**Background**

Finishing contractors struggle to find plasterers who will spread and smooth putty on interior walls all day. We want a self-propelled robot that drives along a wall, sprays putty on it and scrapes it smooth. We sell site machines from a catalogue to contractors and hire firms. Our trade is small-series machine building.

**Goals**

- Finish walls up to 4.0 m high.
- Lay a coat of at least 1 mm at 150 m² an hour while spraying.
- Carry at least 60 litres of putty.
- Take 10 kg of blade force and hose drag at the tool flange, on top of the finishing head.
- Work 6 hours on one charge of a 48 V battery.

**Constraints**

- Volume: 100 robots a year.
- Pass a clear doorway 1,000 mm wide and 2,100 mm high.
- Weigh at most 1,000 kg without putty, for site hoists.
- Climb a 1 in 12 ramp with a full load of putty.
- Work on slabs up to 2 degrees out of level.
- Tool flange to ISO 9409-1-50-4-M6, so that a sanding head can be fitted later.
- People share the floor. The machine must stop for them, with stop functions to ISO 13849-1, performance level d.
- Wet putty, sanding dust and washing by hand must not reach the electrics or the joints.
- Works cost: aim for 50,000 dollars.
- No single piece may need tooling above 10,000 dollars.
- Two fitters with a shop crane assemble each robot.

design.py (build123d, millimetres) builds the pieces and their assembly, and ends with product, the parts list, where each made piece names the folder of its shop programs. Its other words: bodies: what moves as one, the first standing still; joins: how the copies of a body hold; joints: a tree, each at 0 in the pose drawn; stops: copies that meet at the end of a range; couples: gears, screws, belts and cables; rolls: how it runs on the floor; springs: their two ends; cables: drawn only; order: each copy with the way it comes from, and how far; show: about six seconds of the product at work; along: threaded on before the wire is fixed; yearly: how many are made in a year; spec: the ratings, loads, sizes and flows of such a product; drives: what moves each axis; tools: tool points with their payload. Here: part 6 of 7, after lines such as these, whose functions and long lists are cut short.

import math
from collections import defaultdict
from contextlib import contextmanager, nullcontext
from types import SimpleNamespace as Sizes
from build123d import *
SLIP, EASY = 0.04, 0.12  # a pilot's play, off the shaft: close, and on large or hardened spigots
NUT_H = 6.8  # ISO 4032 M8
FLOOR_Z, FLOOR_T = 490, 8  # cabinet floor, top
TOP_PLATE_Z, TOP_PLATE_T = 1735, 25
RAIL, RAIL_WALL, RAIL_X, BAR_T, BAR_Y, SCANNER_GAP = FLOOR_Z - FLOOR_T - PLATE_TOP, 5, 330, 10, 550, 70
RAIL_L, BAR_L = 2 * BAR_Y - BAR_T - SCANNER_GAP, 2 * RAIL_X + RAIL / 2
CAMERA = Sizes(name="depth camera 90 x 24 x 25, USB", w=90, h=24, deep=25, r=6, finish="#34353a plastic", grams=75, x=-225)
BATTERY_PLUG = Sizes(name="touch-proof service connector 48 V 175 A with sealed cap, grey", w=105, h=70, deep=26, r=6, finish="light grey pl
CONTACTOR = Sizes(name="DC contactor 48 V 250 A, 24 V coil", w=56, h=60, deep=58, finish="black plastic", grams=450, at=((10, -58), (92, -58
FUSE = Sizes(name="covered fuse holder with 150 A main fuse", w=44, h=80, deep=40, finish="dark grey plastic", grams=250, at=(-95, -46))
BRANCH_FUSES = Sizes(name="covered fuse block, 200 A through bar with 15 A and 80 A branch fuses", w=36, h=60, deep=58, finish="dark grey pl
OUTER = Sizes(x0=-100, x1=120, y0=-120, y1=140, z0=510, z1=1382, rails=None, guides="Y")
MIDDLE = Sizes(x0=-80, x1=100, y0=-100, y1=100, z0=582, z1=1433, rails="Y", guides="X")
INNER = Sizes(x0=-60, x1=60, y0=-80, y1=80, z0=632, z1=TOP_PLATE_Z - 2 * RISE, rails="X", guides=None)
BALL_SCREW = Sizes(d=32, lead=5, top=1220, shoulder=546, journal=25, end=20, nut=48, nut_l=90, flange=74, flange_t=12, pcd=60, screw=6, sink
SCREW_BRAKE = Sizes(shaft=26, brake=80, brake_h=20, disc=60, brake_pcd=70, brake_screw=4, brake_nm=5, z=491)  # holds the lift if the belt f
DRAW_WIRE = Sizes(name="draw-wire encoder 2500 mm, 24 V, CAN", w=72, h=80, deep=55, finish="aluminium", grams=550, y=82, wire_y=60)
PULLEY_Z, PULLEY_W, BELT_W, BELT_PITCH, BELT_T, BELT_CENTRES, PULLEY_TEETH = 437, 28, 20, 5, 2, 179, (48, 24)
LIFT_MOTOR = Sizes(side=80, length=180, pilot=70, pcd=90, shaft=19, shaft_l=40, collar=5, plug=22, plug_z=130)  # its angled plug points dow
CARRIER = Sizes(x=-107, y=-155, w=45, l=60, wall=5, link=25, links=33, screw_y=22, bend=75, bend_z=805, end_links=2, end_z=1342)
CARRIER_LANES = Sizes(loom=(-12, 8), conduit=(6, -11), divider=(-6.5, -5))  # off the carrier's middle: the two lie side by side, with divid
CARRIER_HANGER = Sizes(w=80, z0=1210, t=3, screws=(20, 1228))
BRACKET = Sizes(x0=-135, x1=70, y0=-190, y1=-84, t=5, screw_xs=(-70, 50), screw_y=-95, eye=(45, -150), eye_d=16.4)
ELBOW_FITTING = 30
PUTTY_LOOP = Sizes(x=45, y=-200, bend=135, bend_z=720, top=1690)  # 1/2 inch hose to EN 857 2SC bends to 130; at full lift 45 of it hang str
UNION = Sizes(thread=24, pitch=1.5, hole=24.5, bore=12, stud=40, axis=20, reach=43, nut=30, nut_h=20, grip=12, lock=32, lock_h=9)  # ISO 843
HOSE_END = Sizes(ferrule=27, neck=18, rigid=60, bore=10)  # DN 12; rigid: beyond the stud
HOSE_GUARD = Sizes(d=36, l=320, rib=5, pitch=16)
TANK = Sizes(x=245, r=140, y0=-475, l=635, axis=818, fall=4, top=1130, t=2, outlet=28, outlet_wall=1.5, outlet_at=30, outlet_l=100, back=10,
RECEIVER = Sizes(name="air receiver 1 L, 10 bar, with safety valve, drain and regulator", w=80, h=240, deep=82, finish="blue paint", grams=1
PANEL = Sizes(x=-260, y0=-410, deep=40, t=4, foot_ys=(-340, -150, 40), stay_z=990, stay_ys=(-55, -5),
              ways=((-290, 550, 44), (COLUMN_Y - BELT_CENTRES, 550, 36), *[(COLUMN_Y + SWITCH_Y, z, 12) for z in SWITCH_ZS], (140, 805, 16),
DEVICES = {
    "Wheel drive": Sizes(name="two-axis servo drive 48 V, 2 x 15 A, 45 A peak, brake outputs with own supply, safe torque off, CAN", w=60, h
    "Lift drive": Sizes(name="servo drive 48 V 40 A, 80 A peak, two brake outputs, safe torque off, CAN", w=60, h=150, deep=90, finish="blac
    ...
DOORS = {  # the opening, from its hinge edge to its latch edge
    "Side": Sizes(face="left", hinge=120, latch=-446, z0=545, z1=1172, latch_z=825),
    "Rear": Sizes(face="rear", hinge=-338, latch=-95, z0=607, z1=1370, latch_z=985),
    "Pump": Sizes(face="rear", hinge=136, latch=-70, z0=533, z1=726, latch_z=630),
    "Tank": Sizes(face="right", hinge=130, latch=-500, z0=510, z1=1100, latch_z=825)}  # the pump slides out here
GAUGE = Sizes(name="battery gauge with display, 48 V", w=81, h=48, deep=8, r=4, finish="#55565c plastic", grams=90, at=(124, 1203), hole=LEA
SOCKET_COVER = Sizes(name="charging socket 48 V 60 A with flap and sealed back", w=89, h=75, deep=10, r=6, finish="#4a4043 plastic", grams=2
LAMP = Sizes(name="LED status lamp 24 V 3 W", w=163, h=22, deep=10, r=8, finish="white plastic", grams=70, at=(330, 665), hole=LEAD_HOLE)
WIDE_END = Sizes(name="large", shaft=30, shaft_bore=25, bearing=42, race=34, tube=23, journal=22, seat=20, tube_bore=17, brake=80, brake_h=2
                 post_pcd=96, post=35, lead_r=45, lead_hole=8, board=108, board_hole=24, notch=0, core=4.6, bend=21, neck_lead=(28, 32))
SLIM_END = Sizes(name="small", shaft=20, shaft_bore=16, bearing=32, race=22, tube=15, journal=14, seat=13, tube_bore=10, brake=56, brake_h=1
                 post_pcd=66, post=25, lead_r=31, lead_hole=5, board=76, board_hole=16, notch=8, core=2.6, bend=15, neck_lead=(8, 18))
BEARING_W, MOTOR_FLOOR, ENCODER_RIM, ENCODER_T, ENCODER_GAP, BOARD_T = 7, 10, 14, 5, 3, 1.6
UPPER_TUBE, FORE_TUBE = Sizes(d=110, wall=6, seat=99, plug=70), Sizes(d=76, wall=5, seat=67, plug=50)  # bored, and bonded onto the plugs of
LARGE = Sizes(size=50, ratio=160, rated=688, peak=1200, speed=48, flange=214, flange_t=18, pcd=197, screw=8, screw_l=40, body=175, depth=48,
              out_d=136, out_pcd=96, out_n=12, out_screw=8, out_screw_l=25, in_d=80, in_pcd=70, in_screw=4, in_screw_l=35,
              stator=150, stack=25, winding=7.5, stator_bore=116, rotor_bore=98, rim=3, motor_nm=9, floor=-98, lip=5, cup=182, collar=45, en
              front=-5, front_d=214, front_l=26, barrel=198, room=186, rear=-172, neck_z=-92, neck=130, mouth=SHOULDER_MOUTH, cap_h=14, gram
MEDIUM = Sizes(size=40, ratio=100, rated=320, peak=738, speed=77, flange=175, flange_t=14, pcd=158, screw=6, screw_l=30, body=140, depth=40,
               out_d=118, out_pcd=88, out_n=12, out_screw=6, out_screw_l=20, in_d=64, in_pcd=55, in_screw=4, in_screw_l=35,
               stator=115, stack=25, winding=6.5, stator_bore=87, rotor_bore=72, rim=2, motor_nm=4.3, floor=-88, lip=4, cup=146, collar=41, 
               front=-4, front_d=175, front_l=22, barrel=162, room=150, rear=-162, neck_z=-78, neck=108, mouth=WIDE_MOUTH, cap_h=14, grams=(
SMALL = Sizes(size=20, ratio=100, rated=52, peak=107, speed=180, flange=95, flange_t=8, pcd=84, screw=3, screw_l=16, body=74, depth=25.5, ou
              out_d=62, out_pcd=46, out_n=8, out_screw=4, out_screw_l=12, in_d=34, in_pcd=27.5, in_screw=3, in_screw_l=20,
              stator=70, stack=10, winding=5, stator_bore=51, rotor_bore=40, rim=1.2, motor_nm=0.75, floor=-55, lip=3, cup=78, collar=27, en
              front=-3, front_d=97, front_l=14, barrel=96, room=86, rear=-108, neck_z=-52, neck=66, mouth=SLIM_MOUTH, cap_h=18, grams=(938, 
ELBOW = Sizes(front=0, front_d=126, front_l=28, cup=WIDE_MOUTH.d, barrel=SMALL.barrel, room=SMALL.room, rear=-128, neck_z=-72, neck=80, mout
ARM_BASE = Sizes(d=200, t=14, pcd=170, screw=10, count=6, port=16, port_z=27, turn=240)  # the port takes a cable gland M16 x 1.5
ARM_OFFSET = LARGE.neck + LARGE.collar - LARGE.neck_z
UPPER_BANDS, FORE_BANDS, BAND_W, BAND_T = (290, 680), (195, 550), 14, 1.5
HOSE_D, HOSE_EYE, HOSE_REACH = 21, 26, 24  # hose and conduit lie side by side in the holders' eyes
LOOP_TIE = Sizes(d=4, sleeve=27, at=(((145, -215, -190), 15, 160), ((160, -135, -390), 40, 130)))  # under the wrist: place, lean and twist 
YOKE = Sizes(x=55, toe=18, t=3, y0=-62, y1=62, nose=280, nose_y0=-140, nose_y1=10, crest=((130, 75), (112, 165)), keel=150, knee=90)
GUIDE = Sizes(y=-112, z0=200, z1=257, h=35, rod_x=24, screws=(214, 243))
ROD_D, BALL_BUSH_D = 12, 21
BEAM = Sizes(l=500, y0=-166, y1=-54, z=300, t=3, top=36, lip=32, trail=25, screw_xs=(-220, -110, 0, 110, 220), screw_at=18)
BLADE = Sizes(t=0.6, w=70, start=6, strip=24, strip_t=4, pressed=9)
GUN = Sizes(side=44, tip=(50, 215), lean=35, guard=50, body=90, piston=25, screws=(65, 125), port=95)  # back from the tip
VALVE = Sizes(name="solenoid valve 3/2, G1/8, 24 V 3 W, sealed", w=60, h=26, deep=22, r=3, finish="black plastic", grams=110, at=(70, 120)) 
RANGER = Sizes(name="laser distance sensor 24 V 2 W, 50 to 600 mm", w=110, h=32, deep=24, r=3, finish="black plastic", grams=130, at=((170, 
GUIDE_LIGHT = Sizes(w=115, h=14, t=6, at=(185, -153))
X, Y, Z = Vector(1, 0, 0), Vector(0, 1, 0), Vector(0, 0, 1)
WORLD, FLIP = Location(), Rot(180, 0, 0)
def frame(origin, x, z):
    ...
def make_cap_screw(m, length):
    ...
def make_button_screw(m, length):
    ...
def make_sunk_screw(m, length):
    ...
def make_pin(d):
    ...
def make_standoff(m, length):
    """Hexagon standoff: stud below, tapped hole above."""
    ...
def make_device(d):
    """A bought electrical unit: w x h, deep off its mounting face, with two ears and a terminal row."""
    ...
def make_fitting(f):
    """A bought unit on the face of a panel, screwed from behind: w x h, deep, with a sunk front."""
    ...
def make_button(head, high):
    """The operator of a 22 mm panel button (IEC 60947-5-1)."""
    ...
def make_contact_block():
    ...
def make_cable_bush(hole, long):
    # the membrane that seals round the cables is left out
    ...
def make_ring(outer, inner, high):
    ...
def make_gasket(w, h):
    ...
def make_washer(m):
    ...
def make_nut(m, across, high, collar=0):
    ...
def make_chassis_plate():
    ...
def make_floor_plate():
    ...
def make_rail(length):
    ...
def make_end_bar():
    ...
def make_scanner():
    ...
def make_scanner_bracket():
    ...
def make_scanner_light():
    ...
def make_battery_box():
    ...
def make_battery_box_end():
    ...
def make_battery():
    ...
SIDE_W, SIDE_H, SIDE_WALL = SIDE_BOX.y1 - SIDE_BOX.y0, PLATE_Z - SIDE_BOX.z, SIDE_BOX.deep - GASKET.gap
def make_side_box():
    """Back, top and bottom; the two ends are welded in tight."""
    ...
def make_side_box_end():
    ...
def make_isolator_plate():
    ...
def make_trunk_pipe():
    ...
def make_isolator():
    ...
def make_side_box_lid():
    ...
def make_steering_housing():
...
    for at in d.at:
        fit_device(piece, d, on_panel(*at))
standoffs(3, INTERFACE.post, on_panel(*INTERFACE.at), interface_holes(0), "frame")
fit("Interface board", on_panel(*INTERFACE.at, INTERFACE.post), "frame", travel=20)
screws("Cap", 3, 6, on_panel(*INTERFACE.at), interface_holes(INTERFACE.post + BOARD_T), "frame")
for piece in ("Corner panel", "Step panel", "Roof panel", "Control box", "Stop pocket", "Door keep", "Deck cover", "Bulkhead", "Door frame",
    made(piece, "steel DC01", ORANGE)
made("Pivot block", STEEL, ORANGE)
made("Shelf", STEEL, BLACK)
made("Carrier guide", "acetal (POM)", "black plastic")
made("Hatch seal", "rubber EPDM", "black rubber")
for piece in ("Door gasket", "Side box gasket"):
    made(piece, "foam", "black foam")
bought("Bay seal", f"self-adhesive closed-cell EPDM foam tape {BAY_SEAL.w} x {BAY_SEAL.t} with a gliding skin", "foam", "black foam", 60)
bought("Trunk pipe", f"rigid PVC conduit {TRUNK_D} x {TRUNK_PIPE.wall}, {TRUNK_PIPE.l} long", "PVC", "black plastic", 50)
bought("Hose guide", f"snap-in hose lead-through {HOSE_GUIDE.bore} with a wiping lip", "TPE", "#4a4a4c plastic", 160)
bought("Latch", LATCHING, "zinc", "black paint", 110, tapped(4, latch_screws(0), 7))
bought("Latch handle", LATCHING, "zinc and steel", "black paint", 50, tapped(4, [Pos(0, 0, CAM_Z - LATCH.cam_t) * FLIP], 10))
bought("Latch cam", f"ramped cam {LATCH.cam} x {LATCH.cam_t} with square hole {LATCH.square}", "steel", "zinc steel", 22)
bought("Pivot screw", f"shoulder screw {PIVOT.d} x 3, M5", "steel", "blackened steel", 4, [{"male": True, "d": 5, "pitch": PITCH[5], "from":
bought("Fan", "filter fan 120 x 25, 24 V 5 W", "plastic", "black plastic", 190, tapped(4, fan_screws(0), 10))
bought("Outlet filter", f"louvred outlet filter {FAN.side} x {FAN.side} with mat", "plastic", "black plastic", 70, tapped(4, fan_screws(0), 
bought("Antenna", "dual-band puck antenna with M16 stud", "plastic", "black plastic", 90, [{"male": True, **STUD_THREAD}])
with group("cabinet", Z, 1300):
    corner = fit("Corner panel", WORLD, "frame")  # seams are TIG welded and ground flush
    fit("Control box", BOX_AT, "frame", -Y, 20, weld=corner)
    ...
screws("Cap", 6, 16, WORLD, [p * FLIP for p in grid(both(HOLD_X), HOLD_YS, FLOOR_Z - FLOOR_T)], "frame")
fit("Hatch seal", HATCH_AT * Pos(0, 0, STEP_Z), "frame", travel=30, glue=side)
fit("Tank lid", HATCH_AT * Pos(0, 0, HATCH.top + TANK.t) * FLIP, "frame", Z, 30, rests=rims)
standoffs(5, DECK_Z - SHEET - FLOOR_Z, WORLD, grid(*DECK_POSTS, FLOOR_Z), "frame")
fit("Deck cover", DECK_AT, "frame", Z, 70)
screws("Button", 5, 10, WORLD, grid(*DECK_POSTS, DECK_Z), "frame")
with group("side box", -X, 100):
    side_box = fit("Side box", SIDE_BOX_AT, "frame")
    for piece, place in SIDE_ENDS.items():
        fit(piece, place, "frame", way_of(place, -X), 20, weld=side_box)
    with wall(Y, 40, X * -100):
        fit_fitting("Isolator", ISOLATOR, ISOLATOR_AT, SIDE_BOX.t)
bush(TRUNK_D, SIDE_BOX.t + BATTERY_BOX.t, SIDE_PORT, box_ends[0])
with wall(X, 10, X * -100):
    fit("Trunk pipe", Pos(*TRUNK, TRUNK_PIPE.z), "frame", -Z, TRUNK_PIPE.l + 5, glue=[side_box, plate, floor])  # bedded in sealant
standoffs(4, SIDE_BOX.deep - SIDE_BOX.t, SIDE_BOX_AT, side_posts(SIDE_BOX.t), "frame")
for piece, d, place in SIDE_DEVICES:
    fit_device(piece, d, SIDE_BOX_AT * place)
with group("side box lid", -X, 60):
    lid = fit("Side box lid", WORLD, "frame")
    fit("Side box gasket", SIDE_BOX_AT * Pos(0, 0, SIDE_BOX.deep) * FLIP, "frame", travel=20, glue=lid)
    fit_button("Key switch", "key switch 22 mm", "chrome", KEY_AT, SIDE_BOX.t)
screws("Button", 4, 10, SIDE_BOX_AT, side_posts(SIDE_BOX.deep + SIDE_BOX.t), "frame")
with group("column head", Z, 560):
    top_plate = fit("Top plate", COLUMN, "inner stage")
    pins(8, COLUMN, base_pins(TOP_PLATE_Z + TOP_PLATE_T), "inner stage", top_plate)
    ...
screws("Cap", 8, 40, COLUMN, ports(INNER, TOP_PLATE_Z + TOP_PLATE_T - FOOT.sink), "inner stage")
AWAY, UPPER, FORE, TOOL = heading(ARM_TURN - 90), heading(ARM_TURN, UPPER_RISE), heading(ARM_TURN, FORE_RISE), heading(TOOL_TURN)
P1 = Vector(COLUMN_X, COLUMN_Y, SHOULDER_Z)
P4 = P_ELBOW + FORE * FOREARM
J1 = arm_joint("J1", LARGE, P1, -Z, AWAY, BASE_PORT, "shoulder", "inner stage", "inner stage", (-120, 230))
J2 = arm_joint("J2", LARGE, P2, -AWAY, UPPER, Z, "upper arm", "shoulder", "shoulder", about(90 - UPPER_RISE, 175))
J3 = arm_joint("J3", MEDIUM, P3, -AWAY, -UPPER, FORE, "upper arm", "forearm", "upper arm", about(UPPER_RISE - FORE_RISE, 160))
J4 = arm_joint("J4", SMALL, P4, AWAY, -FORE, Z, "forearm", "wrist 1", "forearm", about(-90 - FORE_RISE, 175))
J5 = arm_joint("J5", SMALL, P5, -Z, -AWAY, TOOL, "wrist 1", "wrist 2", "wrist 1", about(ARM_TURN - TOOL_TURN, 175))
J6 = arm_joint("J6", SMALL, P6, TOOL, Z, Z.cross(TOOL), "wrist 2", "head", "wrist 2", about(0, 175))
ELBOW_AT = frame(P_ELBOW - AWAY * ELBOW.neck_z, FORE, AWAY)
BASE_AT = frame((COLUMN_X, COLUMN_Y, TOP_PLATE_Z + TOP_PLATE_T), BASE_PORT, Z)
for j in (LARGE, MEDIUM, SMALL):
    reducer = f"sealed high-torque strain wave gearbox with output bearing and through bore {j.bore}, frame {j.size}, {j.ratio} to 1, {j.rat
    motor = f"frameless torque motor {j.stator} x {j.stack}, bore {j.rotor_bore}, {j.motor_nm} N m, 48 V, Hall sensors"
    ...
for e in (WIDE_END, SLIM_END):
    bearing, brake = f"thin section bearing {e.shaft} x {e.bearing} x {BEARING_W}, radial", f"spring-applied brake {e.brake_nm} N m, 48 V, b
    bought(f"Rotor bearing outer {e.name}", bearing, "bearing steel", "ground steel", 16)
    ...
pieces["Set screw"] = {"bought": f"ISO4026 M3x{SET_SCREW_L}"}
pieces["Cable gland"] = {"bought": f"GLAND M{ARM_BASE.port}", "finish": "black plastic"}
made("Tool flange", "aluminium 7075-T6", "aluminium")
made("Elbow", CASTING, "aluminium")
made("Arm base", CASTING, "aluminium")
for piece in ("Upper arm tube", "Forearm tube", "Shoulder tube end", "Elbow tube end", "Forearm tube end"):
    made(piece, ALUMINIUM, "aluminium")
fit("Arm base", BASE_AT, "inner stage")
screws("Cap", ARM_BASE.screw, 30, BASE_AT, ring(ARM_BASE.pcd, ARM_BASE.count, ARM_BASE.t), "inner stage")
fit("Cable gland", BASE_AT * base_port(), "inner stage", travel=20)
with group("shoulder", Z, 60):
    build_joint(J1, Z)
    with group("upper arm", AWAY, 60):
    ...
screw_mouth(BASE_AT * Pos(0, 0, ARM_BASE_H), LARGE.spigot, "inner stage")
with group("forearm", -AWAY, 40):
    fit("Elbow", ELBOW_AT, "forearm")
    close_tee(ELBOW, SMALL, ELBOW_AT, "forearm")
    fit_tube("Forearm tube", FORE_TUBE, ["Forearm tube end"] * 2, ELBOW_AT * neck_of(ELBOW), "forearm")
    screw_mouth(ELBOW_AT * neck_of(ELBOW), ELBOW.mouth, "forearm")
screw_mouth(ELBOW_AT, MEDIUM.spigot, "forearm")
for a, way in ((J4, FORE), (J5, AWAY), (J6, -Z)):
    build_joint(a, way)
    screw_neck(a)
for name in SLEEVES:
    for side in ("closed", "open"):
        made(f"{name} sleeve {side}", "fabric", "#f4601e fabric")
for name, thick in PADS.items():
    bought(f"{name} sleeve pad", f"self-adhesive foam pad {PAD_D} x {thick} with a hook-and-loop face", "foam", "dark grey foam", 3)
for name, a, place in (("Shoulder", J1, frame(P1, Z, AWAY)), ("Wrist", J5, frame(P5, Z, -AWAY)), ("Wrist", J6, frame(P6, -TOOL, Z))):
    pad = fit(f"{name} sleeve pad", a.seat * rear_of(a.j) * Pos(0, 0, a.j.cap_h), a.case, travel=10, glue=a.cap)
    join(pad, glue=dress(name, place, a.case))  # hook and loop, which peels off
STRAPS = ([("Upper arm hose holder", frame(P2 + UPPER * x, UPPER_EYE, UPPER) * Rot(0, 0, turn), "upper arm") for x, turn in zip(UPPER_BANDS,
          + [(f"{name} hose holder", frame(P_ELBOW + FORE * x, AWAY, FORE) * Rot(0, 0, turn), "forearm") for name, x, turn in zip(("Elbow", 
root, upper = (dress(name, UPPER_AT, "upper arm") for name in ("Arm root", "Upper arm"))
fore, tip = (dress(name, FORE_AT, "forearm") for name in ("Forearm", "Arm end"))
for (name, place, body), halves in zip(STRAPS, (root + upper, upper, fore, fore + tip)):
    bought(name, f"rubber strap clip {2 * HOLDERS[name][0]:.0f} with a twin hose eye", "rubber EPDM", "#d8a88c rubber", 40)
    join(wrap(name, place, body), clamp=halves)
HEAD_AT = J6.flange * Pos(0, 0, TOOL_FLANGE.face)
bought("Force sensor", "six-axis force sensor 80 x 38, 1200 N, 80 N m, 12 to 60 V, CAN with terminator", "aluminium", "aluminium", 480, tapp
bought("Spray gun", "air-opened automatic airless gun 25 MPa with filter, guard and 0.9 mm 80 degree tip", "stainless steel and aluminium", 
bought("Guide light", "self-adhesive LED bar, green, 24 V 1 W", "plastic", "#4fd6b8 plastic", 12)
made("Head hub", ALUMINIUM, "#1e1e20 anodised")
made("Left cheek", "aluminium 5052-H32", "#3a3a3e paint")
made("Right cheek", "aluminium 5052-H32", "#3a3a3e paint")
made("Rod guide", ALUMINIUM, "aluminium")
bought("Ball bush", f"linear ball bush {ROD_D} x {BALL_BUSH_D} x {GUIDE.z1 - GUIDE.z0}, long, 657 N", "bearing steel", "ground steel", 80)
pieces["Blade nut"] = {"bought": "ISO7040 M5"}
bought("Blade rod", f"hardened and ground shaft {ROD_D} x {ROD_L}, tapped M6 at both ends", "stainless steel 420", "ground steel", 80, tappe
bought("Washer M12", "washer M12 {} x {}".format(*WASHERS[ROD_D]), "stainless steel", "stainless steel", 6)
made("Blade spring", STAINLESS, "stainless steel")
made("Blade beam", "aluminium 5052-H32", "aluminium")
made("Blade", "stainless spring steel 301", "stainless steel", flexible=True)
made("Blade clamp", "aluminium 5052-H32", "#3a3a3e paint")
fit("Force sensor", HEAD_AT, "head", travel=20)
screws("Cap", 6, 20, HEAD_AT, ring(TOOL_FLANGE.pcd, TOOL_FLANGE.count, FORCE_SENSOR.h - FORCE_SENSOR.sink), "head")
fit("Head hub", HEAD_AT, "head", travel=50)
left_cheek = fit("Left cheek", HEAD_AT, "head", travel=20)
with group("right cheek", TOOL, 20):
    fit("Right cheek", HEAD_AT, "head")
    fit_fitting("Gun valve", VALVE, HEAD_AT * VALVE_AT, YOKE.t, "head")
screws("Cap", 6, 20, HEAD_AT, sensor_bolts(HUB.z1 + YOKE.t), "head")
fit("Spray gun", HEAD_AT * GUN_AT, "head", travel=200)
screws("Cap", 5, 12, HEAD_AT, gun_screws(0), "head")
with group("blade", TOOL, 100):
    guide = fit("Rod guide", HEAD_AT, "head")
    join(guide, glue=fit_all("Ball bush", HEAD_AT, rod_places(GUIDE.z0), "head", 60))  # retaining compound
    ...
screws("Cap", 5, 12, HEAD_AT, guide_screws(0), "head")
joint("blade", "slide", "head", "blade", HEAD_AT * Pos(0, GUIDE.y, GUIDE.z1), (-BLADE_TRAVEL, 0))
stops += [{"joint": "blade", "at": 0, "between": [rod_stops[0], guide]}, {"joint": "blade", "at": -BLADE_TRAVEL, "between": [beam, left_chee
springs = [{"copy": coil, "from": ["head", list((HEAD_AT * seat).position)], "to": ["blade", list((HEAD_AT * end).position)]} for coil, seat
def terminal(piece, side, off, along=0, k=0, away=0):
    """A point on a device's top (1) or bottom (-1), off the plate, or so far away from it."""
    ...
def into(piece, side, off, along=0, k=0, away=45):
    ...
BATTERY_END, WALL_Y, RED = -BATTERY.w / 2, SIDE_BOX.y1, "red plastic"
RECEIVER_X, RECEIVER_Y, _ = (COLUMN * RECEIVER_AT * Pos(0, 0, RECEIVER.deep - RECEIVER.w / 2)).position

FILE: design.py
# the arm's loom: round the carrier's loop, into the arm base, and from board to board
def loom(end, *runs, lead=()):
    """Plus and minus as single cores, of 4 mm2 up to the elbow and of 1.5 beyond its fuse, and a bus cable with CAN and the brake release core."""
    through = [*lead, *route(end.bend, *runs)]
    ways = [way.normalized() for *_, way in through]
    sides = [Plane(origin=(0, 0, 0), z_dir=ways[0]).x_dir]
    for a, b in zip(ways, ways[1:]):
        sides.append(sides[-1] - (a + b) * (sides[-1].dot(b) / (1 + a.dot(b))))
    for k, finish in enumerate((RED, "black plastic", "grey plastic")):
        lay(end.core, finish, [(body, p + side.rotate(Axis((0, 0, 0), way), 120 * k) * 0.58 * end.core, way) for (body, p, _), way, side in zip(through, ways, sides)])


def in_carrier(x, y, top, end=CARRIER.end_z + CARRIER_HANGER.t):
    """From the fixed end round the bend, which travels with the middle stage, and up to top; x and y are off the carrier's middle, on the moving run."""
    c, x, fixed = CARRIER, CARRIER_X + x, CARRIER_END_AT.position.Y
    low = c.bend_z - c.bend
    return route(c.bend, ("frame", WORLD, (x, fixed + y, end)), ("middle stage", WORLD, (x, fixed + y, low), (x, CARRIER_Y + y, low)), ("inner stage", WORLD, (x, CARRIER_Y + y, top)))


def through_tube(a):
    """From beyond a joint's output, along its axis and round to its board."""
    e, face = a.j.end, board_z(a.j) - BOARD_T
    turn = tube_end(a.j) - 0.87 * e.bend
    return (a.output, a.seat, (0, 0, a.j.collar + 8)), (a.case, a.seat, (0, 0, turn), (*lead_pads(e)[0], turn), (*lead_pads(e)[0], face))


def through_neck(a):
    """From a joint's board, past the motor and out of its neck."""
    j, e, face = a.j, a.j.end, board_z(a.j) - BOARD_T
    turn, notch = face - (0.87 if e.notch else 1.05) * e.bend, e.board / 2 - e.notch + 3.5
    past = [(notch, 0, turn), (notch, 0, face + 8), (j.lane, 0, rear_face(j) - 6)] if e.notch else [(j.lane, 0, turn)]
    return (a.case, a.seat, (*e.neck_lead, face), (*e.neck_lead, turn), *past, (j.lane, 0, j.neck_z)),


def backward(runs):
    return [(*run[:2], *run[:1:-1]) for run in runs[::-1]]


GLAND_Z, FIXED_Y, ENTRY_Z = ARM_BASE.port_z, CARRIER_END_AT.position.Y, CARRIER.end_z + CARRIER_HANGER.t
(LOOM_X, LOOM_Y), (CONDUIT_X, CONDUIT_Y) = CARRIER_LANES.loom, CARRIER_LANES.conduit
lay(CARRIER.w - 3, "#1c1c1e plastic", in_carrier(0, 0, CARRIER_AT.position.Z - CARRIER.link * CARRIER.links, CARRIER.end_z - CARRIER.link * CARRIER.end_links))  # the carrier's rolling links
TO_CARRIER = route(WIDE_END.bend, ("frame", WORLD, *into("Arm controller", 1, 60, away=164)[::-1], *[(x, FIXED_Y + LOOM_Y, ENTRY_Z + 24) for x in (PANEL.x - 60, CARRIER_X + LOOM_X)], (CARRIER_X + LOOM_X, FIXED_Y + LOOM_Y, ENTRY_Z)))
loom(WIDE_END, ("inner stage", WORLD, (CARRIER_X + LOOM_X, CARRIER_Y + LOOM_Y, TOP_PLATE_Z), (CARRIER_X + LOOM_X, CARRIER_Y + LOOM_Y, BASE_AT.position.Z + GLAND_Z - 8)),
     ("inner stage", BASE_AT, (ARM_BASE.d / 2 + 30, 0, GLAND_Z - 5), (ARM_BASE.d / 2 + 8, 0, GLAND_Z), (0, 0, GLAND_Z)), *through_tube(J1), lead=TO_CARRIER[:-1] + in_carrier(LOOM_X, LOOM_Y, TOP_PLATE_Z)[:-1])
loom(WIDE_END, *through_neck(J1), *through_tube(J2))
loom(WIDE_END, *through_neck(J2), *backward(through_neck(J3)))
loom(SLIM_END, *backward(through_tube(J3)), ("forearm", ELBOW_AT, (0, 0, ELBOW.neck_z)), *backward(through_neck(J4)))
for a, b in ((J4, J5), (J5, J6)):
    loom(SLIM_END, *backward(through_tube(a)), *backward(through_neck(b)))
loom(SLIM_END, *backward(through_tube(J6)), ("head", HEAD_AT, (0, 0, -4)))


# putty hose and head conduit
def curve(*runs):
    """A smooth line through points (x, y, z) or (x, y, z, direction)."""
    marks = [(run[0], (run[1] * Pos(*p[:3])).position, way_of(run[1], Vector(p[3])) if len(p) > 3 else None) for run in runs for p in run[2:]]
    ways = [way or (b[1] - p).normalized() + (p - a[1]).normalized() if a[1] != p and b[1] != p else way or b[1] - a[1] for a, (_, p, way), b in zip([marks[0], *marks], marks, [*marks[1:], marks[-1]])]
    return [(body, p, way) for (body, p, _), way in zip(marks, ways)]


def through_eye(k, side):
    name, place, body = STRAPS[k]
    return body, place * eye_of(name), (0, side * HOSE_EYE / 2, -BAND_W, Z), (0, side * HOSE_EYE / 2, BAND_W, Z)


def through_ties(side):
    return [("wrist 1", tie, (side * HOSE_EYE / 2, 0, 0, Z)) for tie in TIES]


SHOULDER_AT, HANG_AT = frame(P1, AWAY, Z), frame(P4, AWAY, Z)  # x away from the arm's plane, y along the arm
TIES = [HANG_AT * Pos(*at) * Rot(180 + lean, 0, 0) * Rot(0, 0, twist) for at, lean, twist in LOOP_TIE.at]
ELBOW_FITTING_AT = COLUMN * Pos(*BRACKET.eye, TOP_PLATE_Z)
LOOP_X, LOOP_YS, LOOP_LOW = PUTTY_LOOP.x, (FIXED_ELBOW_AT.position.Y, PUTTY_LOOP.y), PUTTY_LOOP.bend_z - PUTTY_LOOP.bend
cable(HOSE_D, "black rubber", ("frame", FIXED_ELBOW_AT, (0, 0, -UNION.stud - HOSE_END.rigid)), ("middle stage", WORLD, *[(LOOP_X, y, LOOP_LOW) for y in LOOP_YS]), ("inner stage", WORLD, (LOOP_X, LOOP_YS[1], PUTTY_LOOP.top)), bend=PUTTY_LOOP.bend)
GUARD_AT, GUARD_TURNS = Pos(LOOP_X, LOOP_YS[1], PUTTY_LOOP.top - HOSE_GUARD.l), HOSE_GUARD.l // HOSE_GUARD.pitch
cable(HOSE_GUARD.d, "#3c3c3e rubber", ("inner stage", GUARD_AT, (0, 0, 0), (0, 0, HOSE_GUARD.l)))  # the guard, and its spiral rib
lay(HOSE_GUARD.rib, "#2a2a2c rubber", curve(*[("inner stage", GUARD_AT * Rot(0, 0, 90 * k), (HOSE_GUARD.d / 2, 0, k * HOSE_GUARD.pitch / 4, (0, math.pi * HOSE_GUARD.d, HOSE_GUARD.pitch))) for k in range(4 * GUARD_TURNS + 1)]))
cable(14, "#8c8c8c paint", ("inner stage", GUARD_AT, (0, 0, HOSE_GUARD.l), (0, 0, HOSE_GUARD.l + 18)), ("inner stage", ELBOW_FITTING_AT, (70, 0, ELBOW_FITTING / 2), (ELBOW_FITTING / 2, 0, ELBOW_FITTING / 2)))  # the hose hangs on a steel pipe
lay(HOSE_D, "black rubber", curve(
    ("inner stage", ELBOW_FITTING_AT, (0, 0, ELBOW_FITTING, Z)), ("shoulder", SHOULDER_AT, (-75, -155, -75), (45, -210, 25), (ARM_OFFSET + 10, -215, 35)), ("upper arm", SHOULDER_AT, (ARM_OFFSET + 180, -110, 20), (ARM_OFFSET + 195, 40, 25)),
    through_eye(0, 1), through_eye(1, 1), through_eye(2, 1), ("forearm", HANG_AT, (50, -135, 525), (50, -90, 440)), through_eye(3, 1), ("wrist 1", HANG_AT, (135, -245, -55)), *through_ties(1), ("wrist 1", HANG_AT, (190, 45, -470)),
    ("head", HEAD_AT, (175, -265, 125), (190, -90, 155), (*on_gun(GUN.port, -YOKE.t).position, -X))))
BREAKOUT = (36, -273, 150)
CONDUIT = in_carrier(CONDUIT_X, CONDUIT_Y, TOP_PLATE_Z)[:-1] + curve(
    ("inner stage", WORLD, (CARRIER_X + CONDUIT_X, CARRIER_Y + CONDUIT_Y, TOP_PLATE_Z, Z)), ("shoulder", SHOULDER_AT, (-185, -45, -90), (-110, -150, 30), (20, -195, 80), (ARM_OFFSET, -205, 70)),
    ("upper arm", SHOULDER_AT, (ARM_OFFSET + 175, -105, 50), (ARM_OFFSET + 200, 45, 55)),
    through_eye(0, -1), through_eye(1, -1), through_eye(2, -1), ("forearm", HANG_AT, (90, -55, 490), (90, -42, 370)), through_eye(3, -1), ("wrist 1", HANG_AT, (150, -200, -85)), *through_ties(-1), ("wrist 1", HANG_AT, (195, 25, -445)),
    ("head", HEAD_AT, BREAKOUT))
lay(HOSE_D, "black rubber", CONDUIT)
lay(LOOP_TIE.sleeve, "#3c3c3e rubber", curve(*through_ties(-1)))  # a chafe sleeve, between the two ties that hold hose and conduit together
for tie in TIES:
    x, r = HOSE_EYE / 2, (HOSE_D + LOOP_TIE.d) / 2
    cable(LOOP_TIE.d, "grey plastic", ("wrist 1", tie, (0, r, 0), (x + r, r, 0), (x + r, -r, 0), (-x - r, -r, 0), (-x - r, r, 0), (0, r, 0)), bend=r)


def in_conduit(d, finish, start, *tail):
    """From the cabinet, inside the conduit, and on from its end at the head."""
    x, y, z = CONDUIT[0][1]
    lead = route(3.4 * d, ("frame", WORLD, *start, (x, y, z + 28), (x, y, z)))[:-1]
    lay(d, finish, lead + CONDUIT + curve(("head", HEAD_AT, BREAKOUT), *tail)[1:])


VALVE_FACE = VALVE_AT.position.X + VALVE.deep
in_conduit(8, "#e0d860 plastic", [(RECEIVER_X, RECEIVER_Y, RECEIVER.z + RECEIVER.h / 2 + 50), (RECEIVER_X, RECEIVER_Y, 1200), (RECEIVER_X, FIXED_Y + CONDUIT_Y, 1250), (RECEIVER_X, FIXED_Y + CONDUIT_Y, ENTRY_Z + 28)],
           ("head", HEAD_AT, (72, -205, 150), (20, -125, 140), (-40, -20, 135), (-41, VALVE.at[0] - VALVE.h / 2, 135, Y)))  # air

lay(6, "#e0d860 plastic", curve(("head", HEAD_AT, (VALVE_FACE, VALVE.at[0], 105, X), (-10, 40, 95), (-10, -20, 88)), ("head", HEAD_AT * GUN_AT, (-18, 0, -GUN.guard - GUN.body - GUN.piston / 2, X))))
in_conduit(4, "black plastic", [*into("Safety relay", 1, 40, -15, away=55)[::-1], (-364, -270, 1005), (-364, -270, 1250), (-364, FIXED_Y - 4, ENTRY_Z + 16), (PANEL.x - 10, FIXED_Y - 4, ENTRY_Z + 16)],
           ("head", HEAD_AT, (0, -150, 125), (-42, -20, 110), (-42, VALVE.at[0] - VALVE.h / 2, 110, Y)))  # the gun valve's coil
for (x, y), side in zip(RANGER.at, (-1, 1)):
    in_conduit(6, "black plastic", into("Computer", 1, 40, 5 * side - 58, away=ENTRY_Z + 28 - terminal("Computer", 1, 0)[2])[::-1],
               ("head", HEAD_AT, (x / 2 + 20, -225, 215)), ("blade", HEAD_AT, (x + side * 30, y, BEAM.z - RANGER.deep, Z)))
cable(2, "black plastic", ("blade", HEAD_AT, (GUIDE_LIGHT.at[0], RANGER.at[0][1] - RANGER.h / 2, BEAM.z - 16), (*GUIDE_LIGHT.at, BEAM.z - 16), (*GUIDE_LIGHT.at, BEAM.z - GUIDE_LIGHT.t)))  # guide light


def copies(name, piece):
    return [place * piece for place in places[name]]


if __name__ == "__main__":
    assembly = Compound(children=[
        *copies("Chassis plate", make_chassis_plate()),  # Chassis plate
        *copies("Side rail", make_rail(RAIL_L)),  # Side rail
        *copies("Cross member", make_rail(2 * RAIL_X - RAIL)),  # Cross member
        *copies("End bar", make_end_bar()),  # End bar
        *copies("Floor plate", make_floor_plate()),  # Floor plate
        *copies("Cable bush 50x8", make_cable_bush(50, 8)),  # Cable bush 50x8
        *copies("Scanner bracket", make_scanner_bracket()),  # Scanner bracket
        *copies("Scanner", make_scanner()),  # Scanner
        *copies("Scanner light", make_scanner_light()),  # Scanner light
        *copies("Depth camera", make_fitting(CAMERA)),  # Depth camera
        *copies("Battery box", make_battery_box()),  # Battery box
        *copies("Battery box end", make_battery_box_end()),  # Battery box end
        *copies("Battery plug", make_fitting(BATTERY_PLUG)),  # Battery plug
        *copies("Battery", make_battery()),  # Battery
        *copies("Knuckle", make_knuckle()),  # Knuckle
        *copies("Slewing outer ring", make_slewing_ring(outer=True)),  # Slewing outer ring
        *copies("Slewing inner ring", make_slewing_ring(outer=False)),  # Slewing inner ring
        *copies("Steering gear", make_steering_gear()),  # Steering gear
        *copies("Steering housing", make_steering_housing()),  # Steering housing
        *copies("Angle sensor", make_angle_sensor()),  # Angle sensor
        *copies("Angle sensor hub", make_angle_sensor_hub()),  # Angle sensor hub
        *copies("Wheel motor", make_wheel_motor()),  # Wheel motor
        *copies("Wheel hub", make_wheel_hub()),  # Wheel hub
        *copies("Rim", make_rim()),  # Rim
        *copies("Tyre", make_tyre()),  # Tyre
        *copies("Steering motor", make_steering_motor()),  # Steering motor
        *copies("Steering motor shaft", make_steering_motor_shaft()),  # Steering motor shaft
        *copies("Steering pinion", make_steering_pinion()),  # Steering pinion
        *copies("Dowel pin 8x24", make_pin(8)),  # Dowel pin 8x24
        *copies("Inner stage", make_stage(INNER)),  # Inner stage
        *copies("Dowel pin 6x16", make_pin(6)),  # Dowel pin 6x16
        *copies("Profile rail", make_profile_rail()),  # Profile rail
        *copies("Carriage", make_carriage()),  # Carriage
        *copies("Guide plate", make_guide_plate()),  # Guide plate
        *copies("Rope anchor", make_rope_anchor()),  # Rope anchor
        *copies("Rope stud", make_rope_stud()),  # Rope stud
        *copies("Rope nut", make_nut(8, 13, NUT_H)),  # Rope nut
        *copies("Middle stage", make_stage(MIDDLE)),  # Middle stage
        *copies("Stage stop", make_stage_stop()),  # Stage stop
        *copies("Stage base", make_stage_base()),  # Stage base
        *copies("Ball screw", make_ball_screw()),  # Ball screw
        *copies("Ball nut", make_ball_nut()),  # Ball nut
        *copies("Outer stage", make_stage(OUTER)),  # Outer stage
        *copies("Lift switch", make_lift_switch()),  # Lift switch
        *copies("Hose bracket", make_hose_bracket()),  # Hose bracket
        *copies("Bulkhead elbow", make_bulkhead_elbow()),  # Bulkhead elbow
        *copies("Bulkhead nut", make_nut(UNION.thread, UNION.lock, UNION.lock_h)),  # Bulkhead nut
        *copies("Hose end", make_hose_end()),  # Hose end
        *copies("Outer cap", make_stage_cap(OUTER)),  # Outer cap
        *copies("Outer wiper", make_wiper(MIDDLE)),  # Outer wiper
        *copies("Sheave axle", make_sheave_axle()),  # Sheave axle
        *copies("Middle cap", make_stage_cap(MIDDLE)),  # Middle cap
        *copies("Middle wiper", make_wiper(INNER)),  # Middle wiper
        *copies("Rope block", make_rope_block()),  # Rope block
        *copies("Sheave", make_sheave()),  # Sheave
        *copies("Column foot", make_column_foot()),  # Column foot
        *copies("Screw bearing", make_screw_bearing()),  # Screw bearing
        *copies("Screw bearing sleeve", make_screw_bearing_sleeve()),  # Screw bearing sleeve
        *copies("Buffer", make_buffer()),  # Buffer
        *copies("Lock nut", make_lock_nut()),  # Lock nut
        *copies("Screw brake", make_brake(SCREW_BRAKE)),  # Screw brake
        *copies("Screw brake hub", make_screw_brake_hub()),  # Screw brake hub
        *copies("Draw-wire encoder", make_device(DRAW_WIRE)),  # Draw-wire encoder
        *copies("Screw pulley", make_pulley(PULLEY_TEETH[0], BALL_SCREW.end, flanged=False)),  # Screw pulley
        *copies("Washer M8", make_washer(8)),  # Washer M8
        *copies("Motor plate", make_motor_plate()),  # Motor plate
        *copies("Lift motor", make_lift_motor()),  # Lift motor
        *copies("Lift motor shaft", make_lift_motor_shaft()),  # Lift motor shaft
        *copies("Motor pulley", make_pulley(PULLEY_TEETH[1], LIFT_MOTOR.shaft, hub=FLOOR_Z - LIFT_MOTOR.collar - PULLEY_Z)),  # Motor pulley
        *copies("Washer M6", make_washer(6)),  # Washer M6
        *copies("Belt", make_belt()),  # Belt
        *copies("Pump", make_pump()),  # Pump
        *copies("Manifold", make_manifold()),  # Manifold
        *copies("Compressor", make_compressor()),  # Compressor
        *copies("Air receiver", make_receiver()),  # Air receiver
        *copies("Tank shell", make_tank_shell()),  # Tank shell
        *copies("Low tank end", make_tank_end("Low")),  # Low tank end
        *copies("High tank end", make_tank_end("High")),  # High tank end
        *copies("Tank outlet", make_tank_outlet()),  # Tank outlet
        *copies("Drain valve", make_drain_valve()),  # Drain valve
        *copies("Tank top", make_tank_top()),  # Tank top
        *copies("Tank return", make_tank_spigot(TANK.back)),  # Tank return
        *copies("Hatch rim", make_hatch_rim()),  # Hatch rim
        *copies("Level sensor", make_level_sensor()),  # Level sensor
        *copies("Low tank cradle", make_tank_cradle("Low")),  # Low tank cradle
        *copies("High tank cradle", make_tank_cradle("High")),  # High tank cradle
        *copies("Electrical plate", make_electrical_plate()),  # Electrical plate
        *copies("Cable bush 44x4", make_cable_bush(44, 4)),  # Cable bush 44x4
        *copies("Cable bush 36x4", make_cable_bush(36, 4)),  # Cable bush 36x4
        *copies("Carrier hanger", make_carrier_hanger()),  # Carrier hanger
        *copies("Cable carrier end", make_cable_carrier(CARRIER.end_links)),  # Cable carrier end
        *copies("Release relay", make_device(DEVICES["Release relay"])),  # Release relay
        *copies("Cable bush 12x4", make_cable_bush(12, 4)),  # Cable bush 12x4
        *copies("Cable bush 16x4", make_cable_bush(16, 4)),  # Cable bush 16x4
        *copies("Wheel drive", make_device(DEVICES["Wheel drive"])),  # Wheel drive
        *copies("Lift drive", make_device(DEVICES["Lift drive"])),  # Lift drive
        *copies("Pump drive", make_device(DEVICES["Pump drive"])),  # Pump drive
        *copies("Distribution block", make_device(DEVICES["Distribution block"])),  # Distribution block
        *copies("Converter", make_device(DEVICES["Converter"])),  # Converter
        *copies("Safety relay", make_device(DEVICES["Safety relay"])),  # Safety relay
        *copies("Tilt sensor", make_device(DEVICES["Tilt sensor"])),  # Tilt sensor
        *copies("Router", make_device(DEVICES["Router"])),  # Router
        *copies("Computer", make_device(DEVICES["Computer"])),  # Computer
        *copies("Arm controller", make_device(DEVICES["Arm controller"])),  # Arm controller
        *copies("Interface board", make_interface_board()),  # Interface board
        *copies("Corner panel", make_corner_panel()),  # Corner panel
        *copies("Control box", make_control_box()),  # Control box
        *copies("Stop pocket", make_stop_pocket()),  # Stop pocket
        *copies("Pivot block", make_pivot_block()),  # Pivot block
        *copies("Door keep", make_door_keep()),  # Door keep
        *copies("Step panel", make_step_panel()),  # Step panel
        *copies("Roof panel", make_roof_panel()),  # Roof panel
        *copies("Bulkhead", make_bulkhead()),  # Bulkhead
        *copies("Cable bush 50x2", make_cable_bush(50, 2)),  # Cable bush 50x2
        *copies("Cable bush 36x2", make_cable_bush(36, 2)),  # Cable bush 36x2
        *copies("Outlet filter", make_outlet_filter()),  # Outlet filter
        *copies("Bay seal", make_bay_seal()),  # Bay seal
        *copies("Door frame", make_door_frame()),  # Door frame
        *copies("Door frame end", make_door_frame_end()),  # Door frame end
        *copies("Door gasket", make_gasket(*DOOR_GASKET)),  # Door gasket
        *copies("Door rim", make_door_rim()),  # Door rim
        *copies("Hose guide", make_hose_guide()),  # Hose guide
        *copies("Carrier guide", make_carrier_guide()),  # Carrier guide
        *copies("Cable bush 44x2", make_cable_bush(44, 2)),  # Cable bush 44x2
        *copies("Clinch nut M6", make_clinch_nut(6)),  # Clinch nut M6
        *copies("Clinch nut M5", make_clinch_nut(5)),  # Clinch nut M5
        *copies("Side door", make_door(DOORS["Side"])),  # Side door
        *copies("Pivot screw", make_pivot_screw()),  # Pivot screw
        *copies("Latch", make_latch()),  # Latch
        *copies("Latch handle", make_latch_handle()),  # Latch handle
        *copies("Latch cam", make_latch_cam()),  # Latch cam
        *copies("Rear door", make_door(DOORS["Rear"])),  # Rear door
        *copies("Pump door", make_door(DOORS["Pump"])),  # Pump door
        *copies("Tank door", make_door(DOORS["Tank"])),  # Tank door
        *copies("Antenna", make_antenna()),  # Antenna
        *copies("Panel nut", make_nut(16, 22, 5)),  # Panel nut
        *copies("Start button", make_button(24, 14)),  # Start button
        *copies("Contact block", make_contact_block()),  # Contact block
        *copies("Reset button", make_button(24, 14)),  # Reset button
        *copies("Battery gauge", make_fitting(GAUGE)),  # Battery gauge
        *copies("Stop button", make_button(40, 30)),  # Stop button
        *copies("Brake release button", make_button(24, 14)),  # Brake release button
        *copies("Charging socket", make_fitting(SOCKET_COVER)),  # Charging socket
        *copies("Status lamp", make_fitting(LAMP)),  # Status lamp
        *copies("Fan", make_fan()),  # Fan
        *copies("Shelf", make_shelf()),  # Shelf
        *copies("Hatch seal", make_hatch_seal()),  # Hatch seal
        *copies("Tank lid", make_tank_lid()),  # Tank lid
        *copies("Deck cover", make_deck_cover()),  # Deck cover
        *copies("Side box", make_side_box()),  # Side box
        *copies("Isolator", make_isolator()),  # Isolator
        *copies("Side box end", make_side_box_end()),  # Side box end
        *copies("Isolator plate", make_isolator_plate()),  # Isolator plate
        *copies("Side box gasket", make_gasket(SIDE_W, SIDE_H)),  # Side box gasket
        *copies("Trunk pipe", make_trunk_pipe()),  # Trunk pipe
        *copies("Branch fuses", make_device(BRANCH_FUSES)),  # Branch fuses
        *copies("Contactor", make_device(CONTACTOR)),  # Contactor
        *copies("Main fuse", make_device(FUSE)),  # Main fuse
        *copies("Side box lid", make_side_box_lid()),  # Side box lid
        *copies("Key switch", make_button(20, 10)),  # Key switch
        *copies("Top plate", make_top_plate()),  # Top plate
        *copies("Carrier bracket", make_carrier_bracket()),  # Carrier bracket
        *copies("Hose elbow", make_hose_elbow()),  # Hose elbow
        *copies("Cable carrier", make_cable_carrier(CARRIER.links)),  # Cable carrier
        *copies("Arm base", make_arm_base()),  # Arm base
        *copies("Cable gland", make_cable_gland()),  # Cable gland
        *copies("Joint housing 50", make_tee(LARGE)),  # Joint housing 50
        *copies("Reducer 50", make_reducer(LARGE)),  # Reducer 50
        *copies("Reducer output 50", make_reducer_output(LARGE)),  # Reducer output 50
        *copies("Wave generator 50", make_wave_generator(LARGE)),  # Wave generator 50
        *copies("Rotor shaft 50", make_rotor_shaft(LARGE)),  # Rotor shaft 50
        *copies("Rotor 50", make_rotor(LARGE)),  # Rotor 50
        *copies("Motor housing 50", make_motor_housing(LARGE)),  # Motor housing 50
        *copies("Rotor bearing outer large", make_bearing_outer(WIDE_END)),  # Rotor bearing outer large
        *copies("Rotor bearing inner large", make_bearing_inner(WIDE_END)),  # Rotor bearing inner large
        *copies("Wave washer large", make_wave_washer(WIDE_END)),  # Wave washer large
        *copies("Stator 50", make_stator(LARGE)),  # Stator 50
        *copies("Brake large", make_brake(WIDE_END)),  # Brake large
        *copies("Brake disc large", make_brake_disc(WIDE_END)),  # Brake disc large
        *copies("Tube bush large", make_tube_bush(WIDE_END)),  # Tube bush large
        *copies("Motor encoder ring large", make_motor_ring(WIDE_END)),  # Motor encoder ring large
        *copies("Set screw", make_set_screw()),  # Set screw
        *copies("Drive board large", make_drive_board(WIDE_END)),  # Drive board large
        *copies("Face seal 50", make_face_seal(LARGE)),  # Face seal 50
        *copies("Output flange 50", make_output_flange(LARGE)),  # Output flange 50
        *copies("Cable tube 50", make_cable_tube(LARGE)),  # Cable tube 50
        *copies("Output encoder ring large", make_output_ring(WIDE_END)),  # Output encoder ring large
        *copies("O-ring 50", make_o_ring(LARGE)),  # O-ring 50
        *copies("Joint cap 50", make_cap(LARGE)),  # Joint cap 50
        *copies("Upper arm tube", make_arm_tube(UPPER_TUBE)),  # Upper arm tube
        *copies("Shoulder tube end", make_tube_end(UPPER_TUBE, LARGE.mouth)),  # Shoulder tube end
        *copies("Elbow tube end", make_tube_end(UPPER_TUBE, MEDIUM.mouth)),  # Elbow tube end
        *copies("Joint housing 40", make_tee(MEDIUM)),  # Joint housing 40
        *copies("Reducer 40", make_reducer(MEDIUM)),  # Reducer 40
        *copies("Reducer output 40", make_reducer_output(MEDIUM)),  # Reducer output 40
        *copies("Wave generator 40", make_wave_generator(MEDIUM)),  # Wave generator 40
        *copies("Rotor shaft 40", make_rotor_shaft(MEDIUM)),  # Rotor shaft 40
        *copies("Rotor 40", make_rotor(MEDIUM)),  # Rotor 40
        *copies("Motor housing 40", make_motor_housing(MEDIUM)),  # Motor housing 40
        *copies("Stator 40", make_stator(MEDIUM)),  # Stator 40
        *copies("Face seal 40", make_face_seal(MEDIUM)),  # Face seal 40
        *copies("Output flange 40", make_output_flange(MEDIUM)),  # Output flange 40
        *copies("Cable tube 40", make_cable_tube(MEDIUM)),  # Cable tube 40
        *copies("O-ring 40", make_o_ring(MEDIUM)),  # O-ring 40
        *copies("Joint cap 40", make_cap(MEDIUM)),  # Joint cap 40
        *copies("Elbow", make_tee(ELBOW)),  # Elbow
        *copies("O-ring 20", make_o_ring(SMALL)),  # O-ring 20
        *copies("Joint cap 20", make_cap(SMALL)),  # Joint cap 20
        *copies("Forearm tube", make_arm_tube(FORE_TUBE)),  # Forearm tube
        *copies("Forearm tube end", make_tube_end(FORE_TUBE, SMALL.mouth)),  # Forearm tube end
        *copies("Joint housing 20", make_tee(SMALL)),  # Joint housing 20
        *copies("Reducer 20", make_reducer(SMALL)),  # Reducer 20
        *copies("Reducer output 20", make_reducer_output(SMALL)),  # Reducer output 20
        *copies("Wave generator 20", make_wave_generator(SMALL)),  # Wave generator 20
        *copies("Rotor shaft 20", make_rotor_shaft(SMALL)),  # Rotor shaft 20
        *copies("Rotor 20", make_rotor(SMALL)),  # Rotor 20
        *copies("Motor housing 20", make_motor_housing(SMALL)),  # Motor housing 20
        *copies("Rotor bearing outer small", make_bearing_outer(SLIM_END)),  # Rotor bearing outer small
        *copies("Rotor bearing inner small", make_bearing_inner(SLIM_END)),  # Rotor bearing inner small
        *copies("Wave washer small", make_wave_washer(SLIM_END)),  # Wave washer small
        *copies("Stator 20", make_stator(SMALL)),  # Stator 20
        *copies("Brake small", make_brake(SLIM_END)),  # Brake small
        *copies("Brake disc small", make_brake_disc(SLIM_END)),  # Brake disc small
        *copies("Tube bush small", make_tube_bush(SLIM_END)),  # Tube bush small
        *copies("Motor encoder ring small", make_motor_ring(SLIM_END)),  # Motor encoder ring small
        *copies("Drive board small", make_drive_board(SLIM_END)),  # Drive board small
        *copies("Face seal 20", make_face_seal(SMALL)),  # Face seal 20
        *copies("Output flange 20", make_output_flange(SMALL)),  # Output flange 20
        *copies("Cable tube 20", make_cable_tube(SMALL)),  # Cable tube 20
        *copies("Output encoder ring small", make_output_ring(SLIM_END)),  # Output encoder ring small
        *copies("Tool flange", make_tool_flange()),  # Tool flange
        *copies("Shoulder sleeve pad", make_sleeve_pad("Shoulder")),  # Shoulder sleeve pad
        *copies("Shoulder sleeve closed", make_sleeve("Shoulder", -1)),  # Shoulder sleeve closed
        *copies("Shoulder sleeve open", make_sleeve("Shoulder", 1)),  # Shoulder sleeve open
        *copies("Wrist sleeve pad", make_sleeve_pad("Wrist")),  # Wrist sleeve pad
        *copies("Wrist sleeve closed", make_sleeve("Wrist", -1)),  # Wrist sleeve closed
        *copies("Wrist sleeve open", make_sleeve("Wrist", 1)),  # Wrist sleeve open
        *copies("Arm root sleeve closed", make_sleeve("Arm root", -1)),  # Arm root sleeve closed
        *copies("Arm root sleeve open", make_sleeve("Arm root", 1)),  # Arm root sleeve open
        *copies("Upper arm sleeve closed", make_sleeve("Upper arm", -1)),  # Upper arm sleeve closed
        *copies("Upper arm sleeve open", make_sleeve("Upper arm", 1)),  # Upper arm sleeve open
        *copies("Forearm sleeve closed", make_sleeve("Forearm", -1)),  # Forearm sleeve closed
        *copies("Forearm sleeve open", make_sleeve("Forearm", 1)),  # Forearm sleeve open

        *copies("Arm end sleeve closed", make_sleeve("Arm end", -1)),  # Arm end sleeve closed
        *copies("Arm end sleeve open", make_sleeve("Arm end", 1)),  # Arm end sleeve open
        *copies("Upper arm hose holder", make_hose_holder("Upper arm hose holder")),  # Upper arm hose holder
        *copies("Elbow hose holder", make_hose_holder("Elbow hose holder")),  # Elbow hose holder
        *copies("Wrist hose holder", make_hose_holder("Wrist hose holder")),  # Wrist hose holder
        *copies("Force sensor", make_force_sensor()),  # Force sensor
        *copies("Head hub", make_head_hub()),  # Head hub
        *copies("Left cheek", make_cheek(1)),  # Left cheek
        *copies("Right cheek", make_cheek(-1)),  # Right cheek
        *copies("Gun valve", make_fitting(VALVE)),  # Gun valve
        *copies("Spray gun", make_spray_gun()),  # Spray gun
        *copies("Rod guide", make_rod_guide()),  # Rod guide
        *copies("Ball bush", make_ring(BALL_BUSH_D - SLIP, ROD_D, GUIDE.z1 - GUIDE.z0)),  # Ball bush
        *copies("Blade rod", make_blade_rod()),  # Blade rod
        *copies("Washer M12", make_washer(12)),  # Washer M12
        *copies("Blade spring", make_blade_spring()),  # Blade spring
        *copies("Blade beam", make_blade_beam()),  # Blade beam
        *copies("Distance sensor", make_fitting(RANGER)),  # Distance sensor
        *copies("Guide light", make_guide_light()),  # Guide light
        *copies("Blade", make_strip(BLADE.w, BLADE.t)),  # Blade
        *copies("Blade clamp", make_strip(BLADE.strip, BLADE.strip_t)),  # Blade clamp
        *copies("Blade nut", make_nut(5, 8, 4.7, collar=1.5)),  # Blade nut
        *copies("Button screw M4x8", make_button_screw(4, 8)),  # Button screw M4x8
        *copies("Button screw M4x10", make_button_screw(4, 10)),  # Button screw M4x10
        *copies("Button screw M4x16", make_button_screw(4, 16)),  # Button screw M4x16
        *copies("Button screw M5x8", make_button_screw(5, 8)),  # Button screw M5x8
        *copies("Button screw M5x10", make_button_screw(5, 10)),  # Button screw M5x10
        *copies("Button screw M5x12", make_button_screw(5, 12)),  # Button screw M5x12
        *copies("Button screw M5x16", make_button_screw(5, 16)),  # Button screw M5x16
        *copies("Button screw M6x16", make_button_screw(6, 16)),  # Button screw M6x16
        *copies("Cap screw M3x6", make_cap_screw(3, 6)),  # Cap screw M3x6
        *copies("Cap screw M3x10", make_cap_screw(3, 10)),  # Cap screw M3x10
        *copies("Cap screw M3x16", make_cap_screw(3, 16)),  # Cap screw M3x16
        *copies("Cap screw M3x20", make_cap_screw(3, 20)),  # Cap screw M3x20
        *copies("Cap screw M4x8", make_cap_screw(4, 8)),  # Cap screw M4x8
        *copies("Cap screw M4x12", make_cap_screw(4, 12)),  # Cap screw M4x12
        *copies("Cap screw M4x25", make_cap_screw(4, 25)),  # Cap screw M4x25
        *copies("Cap screw M4x30", make_cap_screw(4, 30)),  # Cap screw M4x30
        *copies("Cap screw M4x35", make_cap_screw(4, 35)),  # Cap screw M4x35
        *copies("Cap screw M5x10", make_cap_screw(5, 10)),  # Cap screw M5x10
        *copies("Cap screw M5x12", make_cap_screw(5, 12)),  # Cap screw M5x12
        *copies("Cap screw M5x16", make_cap_screw(5, 16)),  # Cap screw M5x16
        *copies("Cap screw M5x20", make_cap_screw(5, 20)),  # Cap screw M5x20
        *copies("Cap screw M5x25", make_cap_screw(5, 25)),  # Cap screw M5x25
        *copies("Cap screw M6x10", make_cap_screw(6, 10)),  # Cap screw M6x10
        *copies("Cap screw M6x12", make_cap_screw(6, 12)),  # Cap screw M6x12
        *copies("Cap screw M6x16", make_cap_screw(6, 16)),  # Cap screw M6x16
        *copies("Cap screw M6x20", make_cap_screw(6, 20)),  # Cap screw M6x20
        *copies("Cap screw M6x25", make_cap_screw(6, 25)),  # Cap screw M6x25
        *copies("Cap screw M6x30", make_cap_screw(6, 30)),  # Cap screw M6x30
        *copies("Cap screw M8x16", make_cap_screw(8, 16)),  # Cap screw M8x16
        *copies("Cap screw M8x25", make_cap_screw(8, 25)),  # Cap screw M8x25
        *copies("Cap screw M8x30", make_cap_screw(8, 30)),  # Cap screw M8x30
        *copies("Cap screw M8x35", make_cap_screw(8, 35)),  # Cap screw M8x35
        *copies("Cap screw M8x40", make_cap_screw(8, 40)),  # Cap screw M8x40
        *copies("Cap screw M10x30", make_cap_screw(10, 30)),  # Cap screw M10x30
        *copies("Standoff M3x12", make_standoff(3, 12)),  # Standoff M3x12
        *copies("Standoff M3x25", make_standoff(3, 25)),  # Standoff M3x25
        *copies("Standoff M3x35", make_standoff(3, 35)),  # Standoff M3x35
        *copies("Standoff M4x78", make_standoff(4, 78)),  # Standoff M4x78
        *copies("Standoff M5x40", make_standoff(5, 40)),  # Standoff M5x40
        *copies("Standoff M5x55", make_standoff(5, 55)),  # Standoff M5x55
        *copies("Sunk screw M5x12", make_sunk_screw(5, 12)),  # Sunk screw M5x12
        *copies("Sunk screw M6x16", make_sunk_screw(6, 16)),  # Sunk screw M6x16
        *copies("Sunk screw M8x20", make_sunk_screw(8, 20)),  # Sunk screw M8x20
        *copies("Sunk screw M8x30", make_sunk_screw(8, 30)),  # Sunk screw M8x30
        *copies("Sunk screw M8x35", make_sunk_screw(8, 35)),  # Sunk screw M8x35
    ])

product = {
    "name": "Wall finishing robot",
    "yearly": 100,
    "pieces": pieces,
    "bodies": bodies,
    "joins": joins,
    "joints": joints,
    "couples": couples,
    "stops": stops,
    "springs": springs,
    "drives": drives,
    "tools": [{"on": J6.output_flange, "at": list(HEAD_AT.position), "payload_kg": 10}],  # on top of the head: blade force and hose drag
    "rolls": {"along": [1, 0, 0], "wheels": wheels},
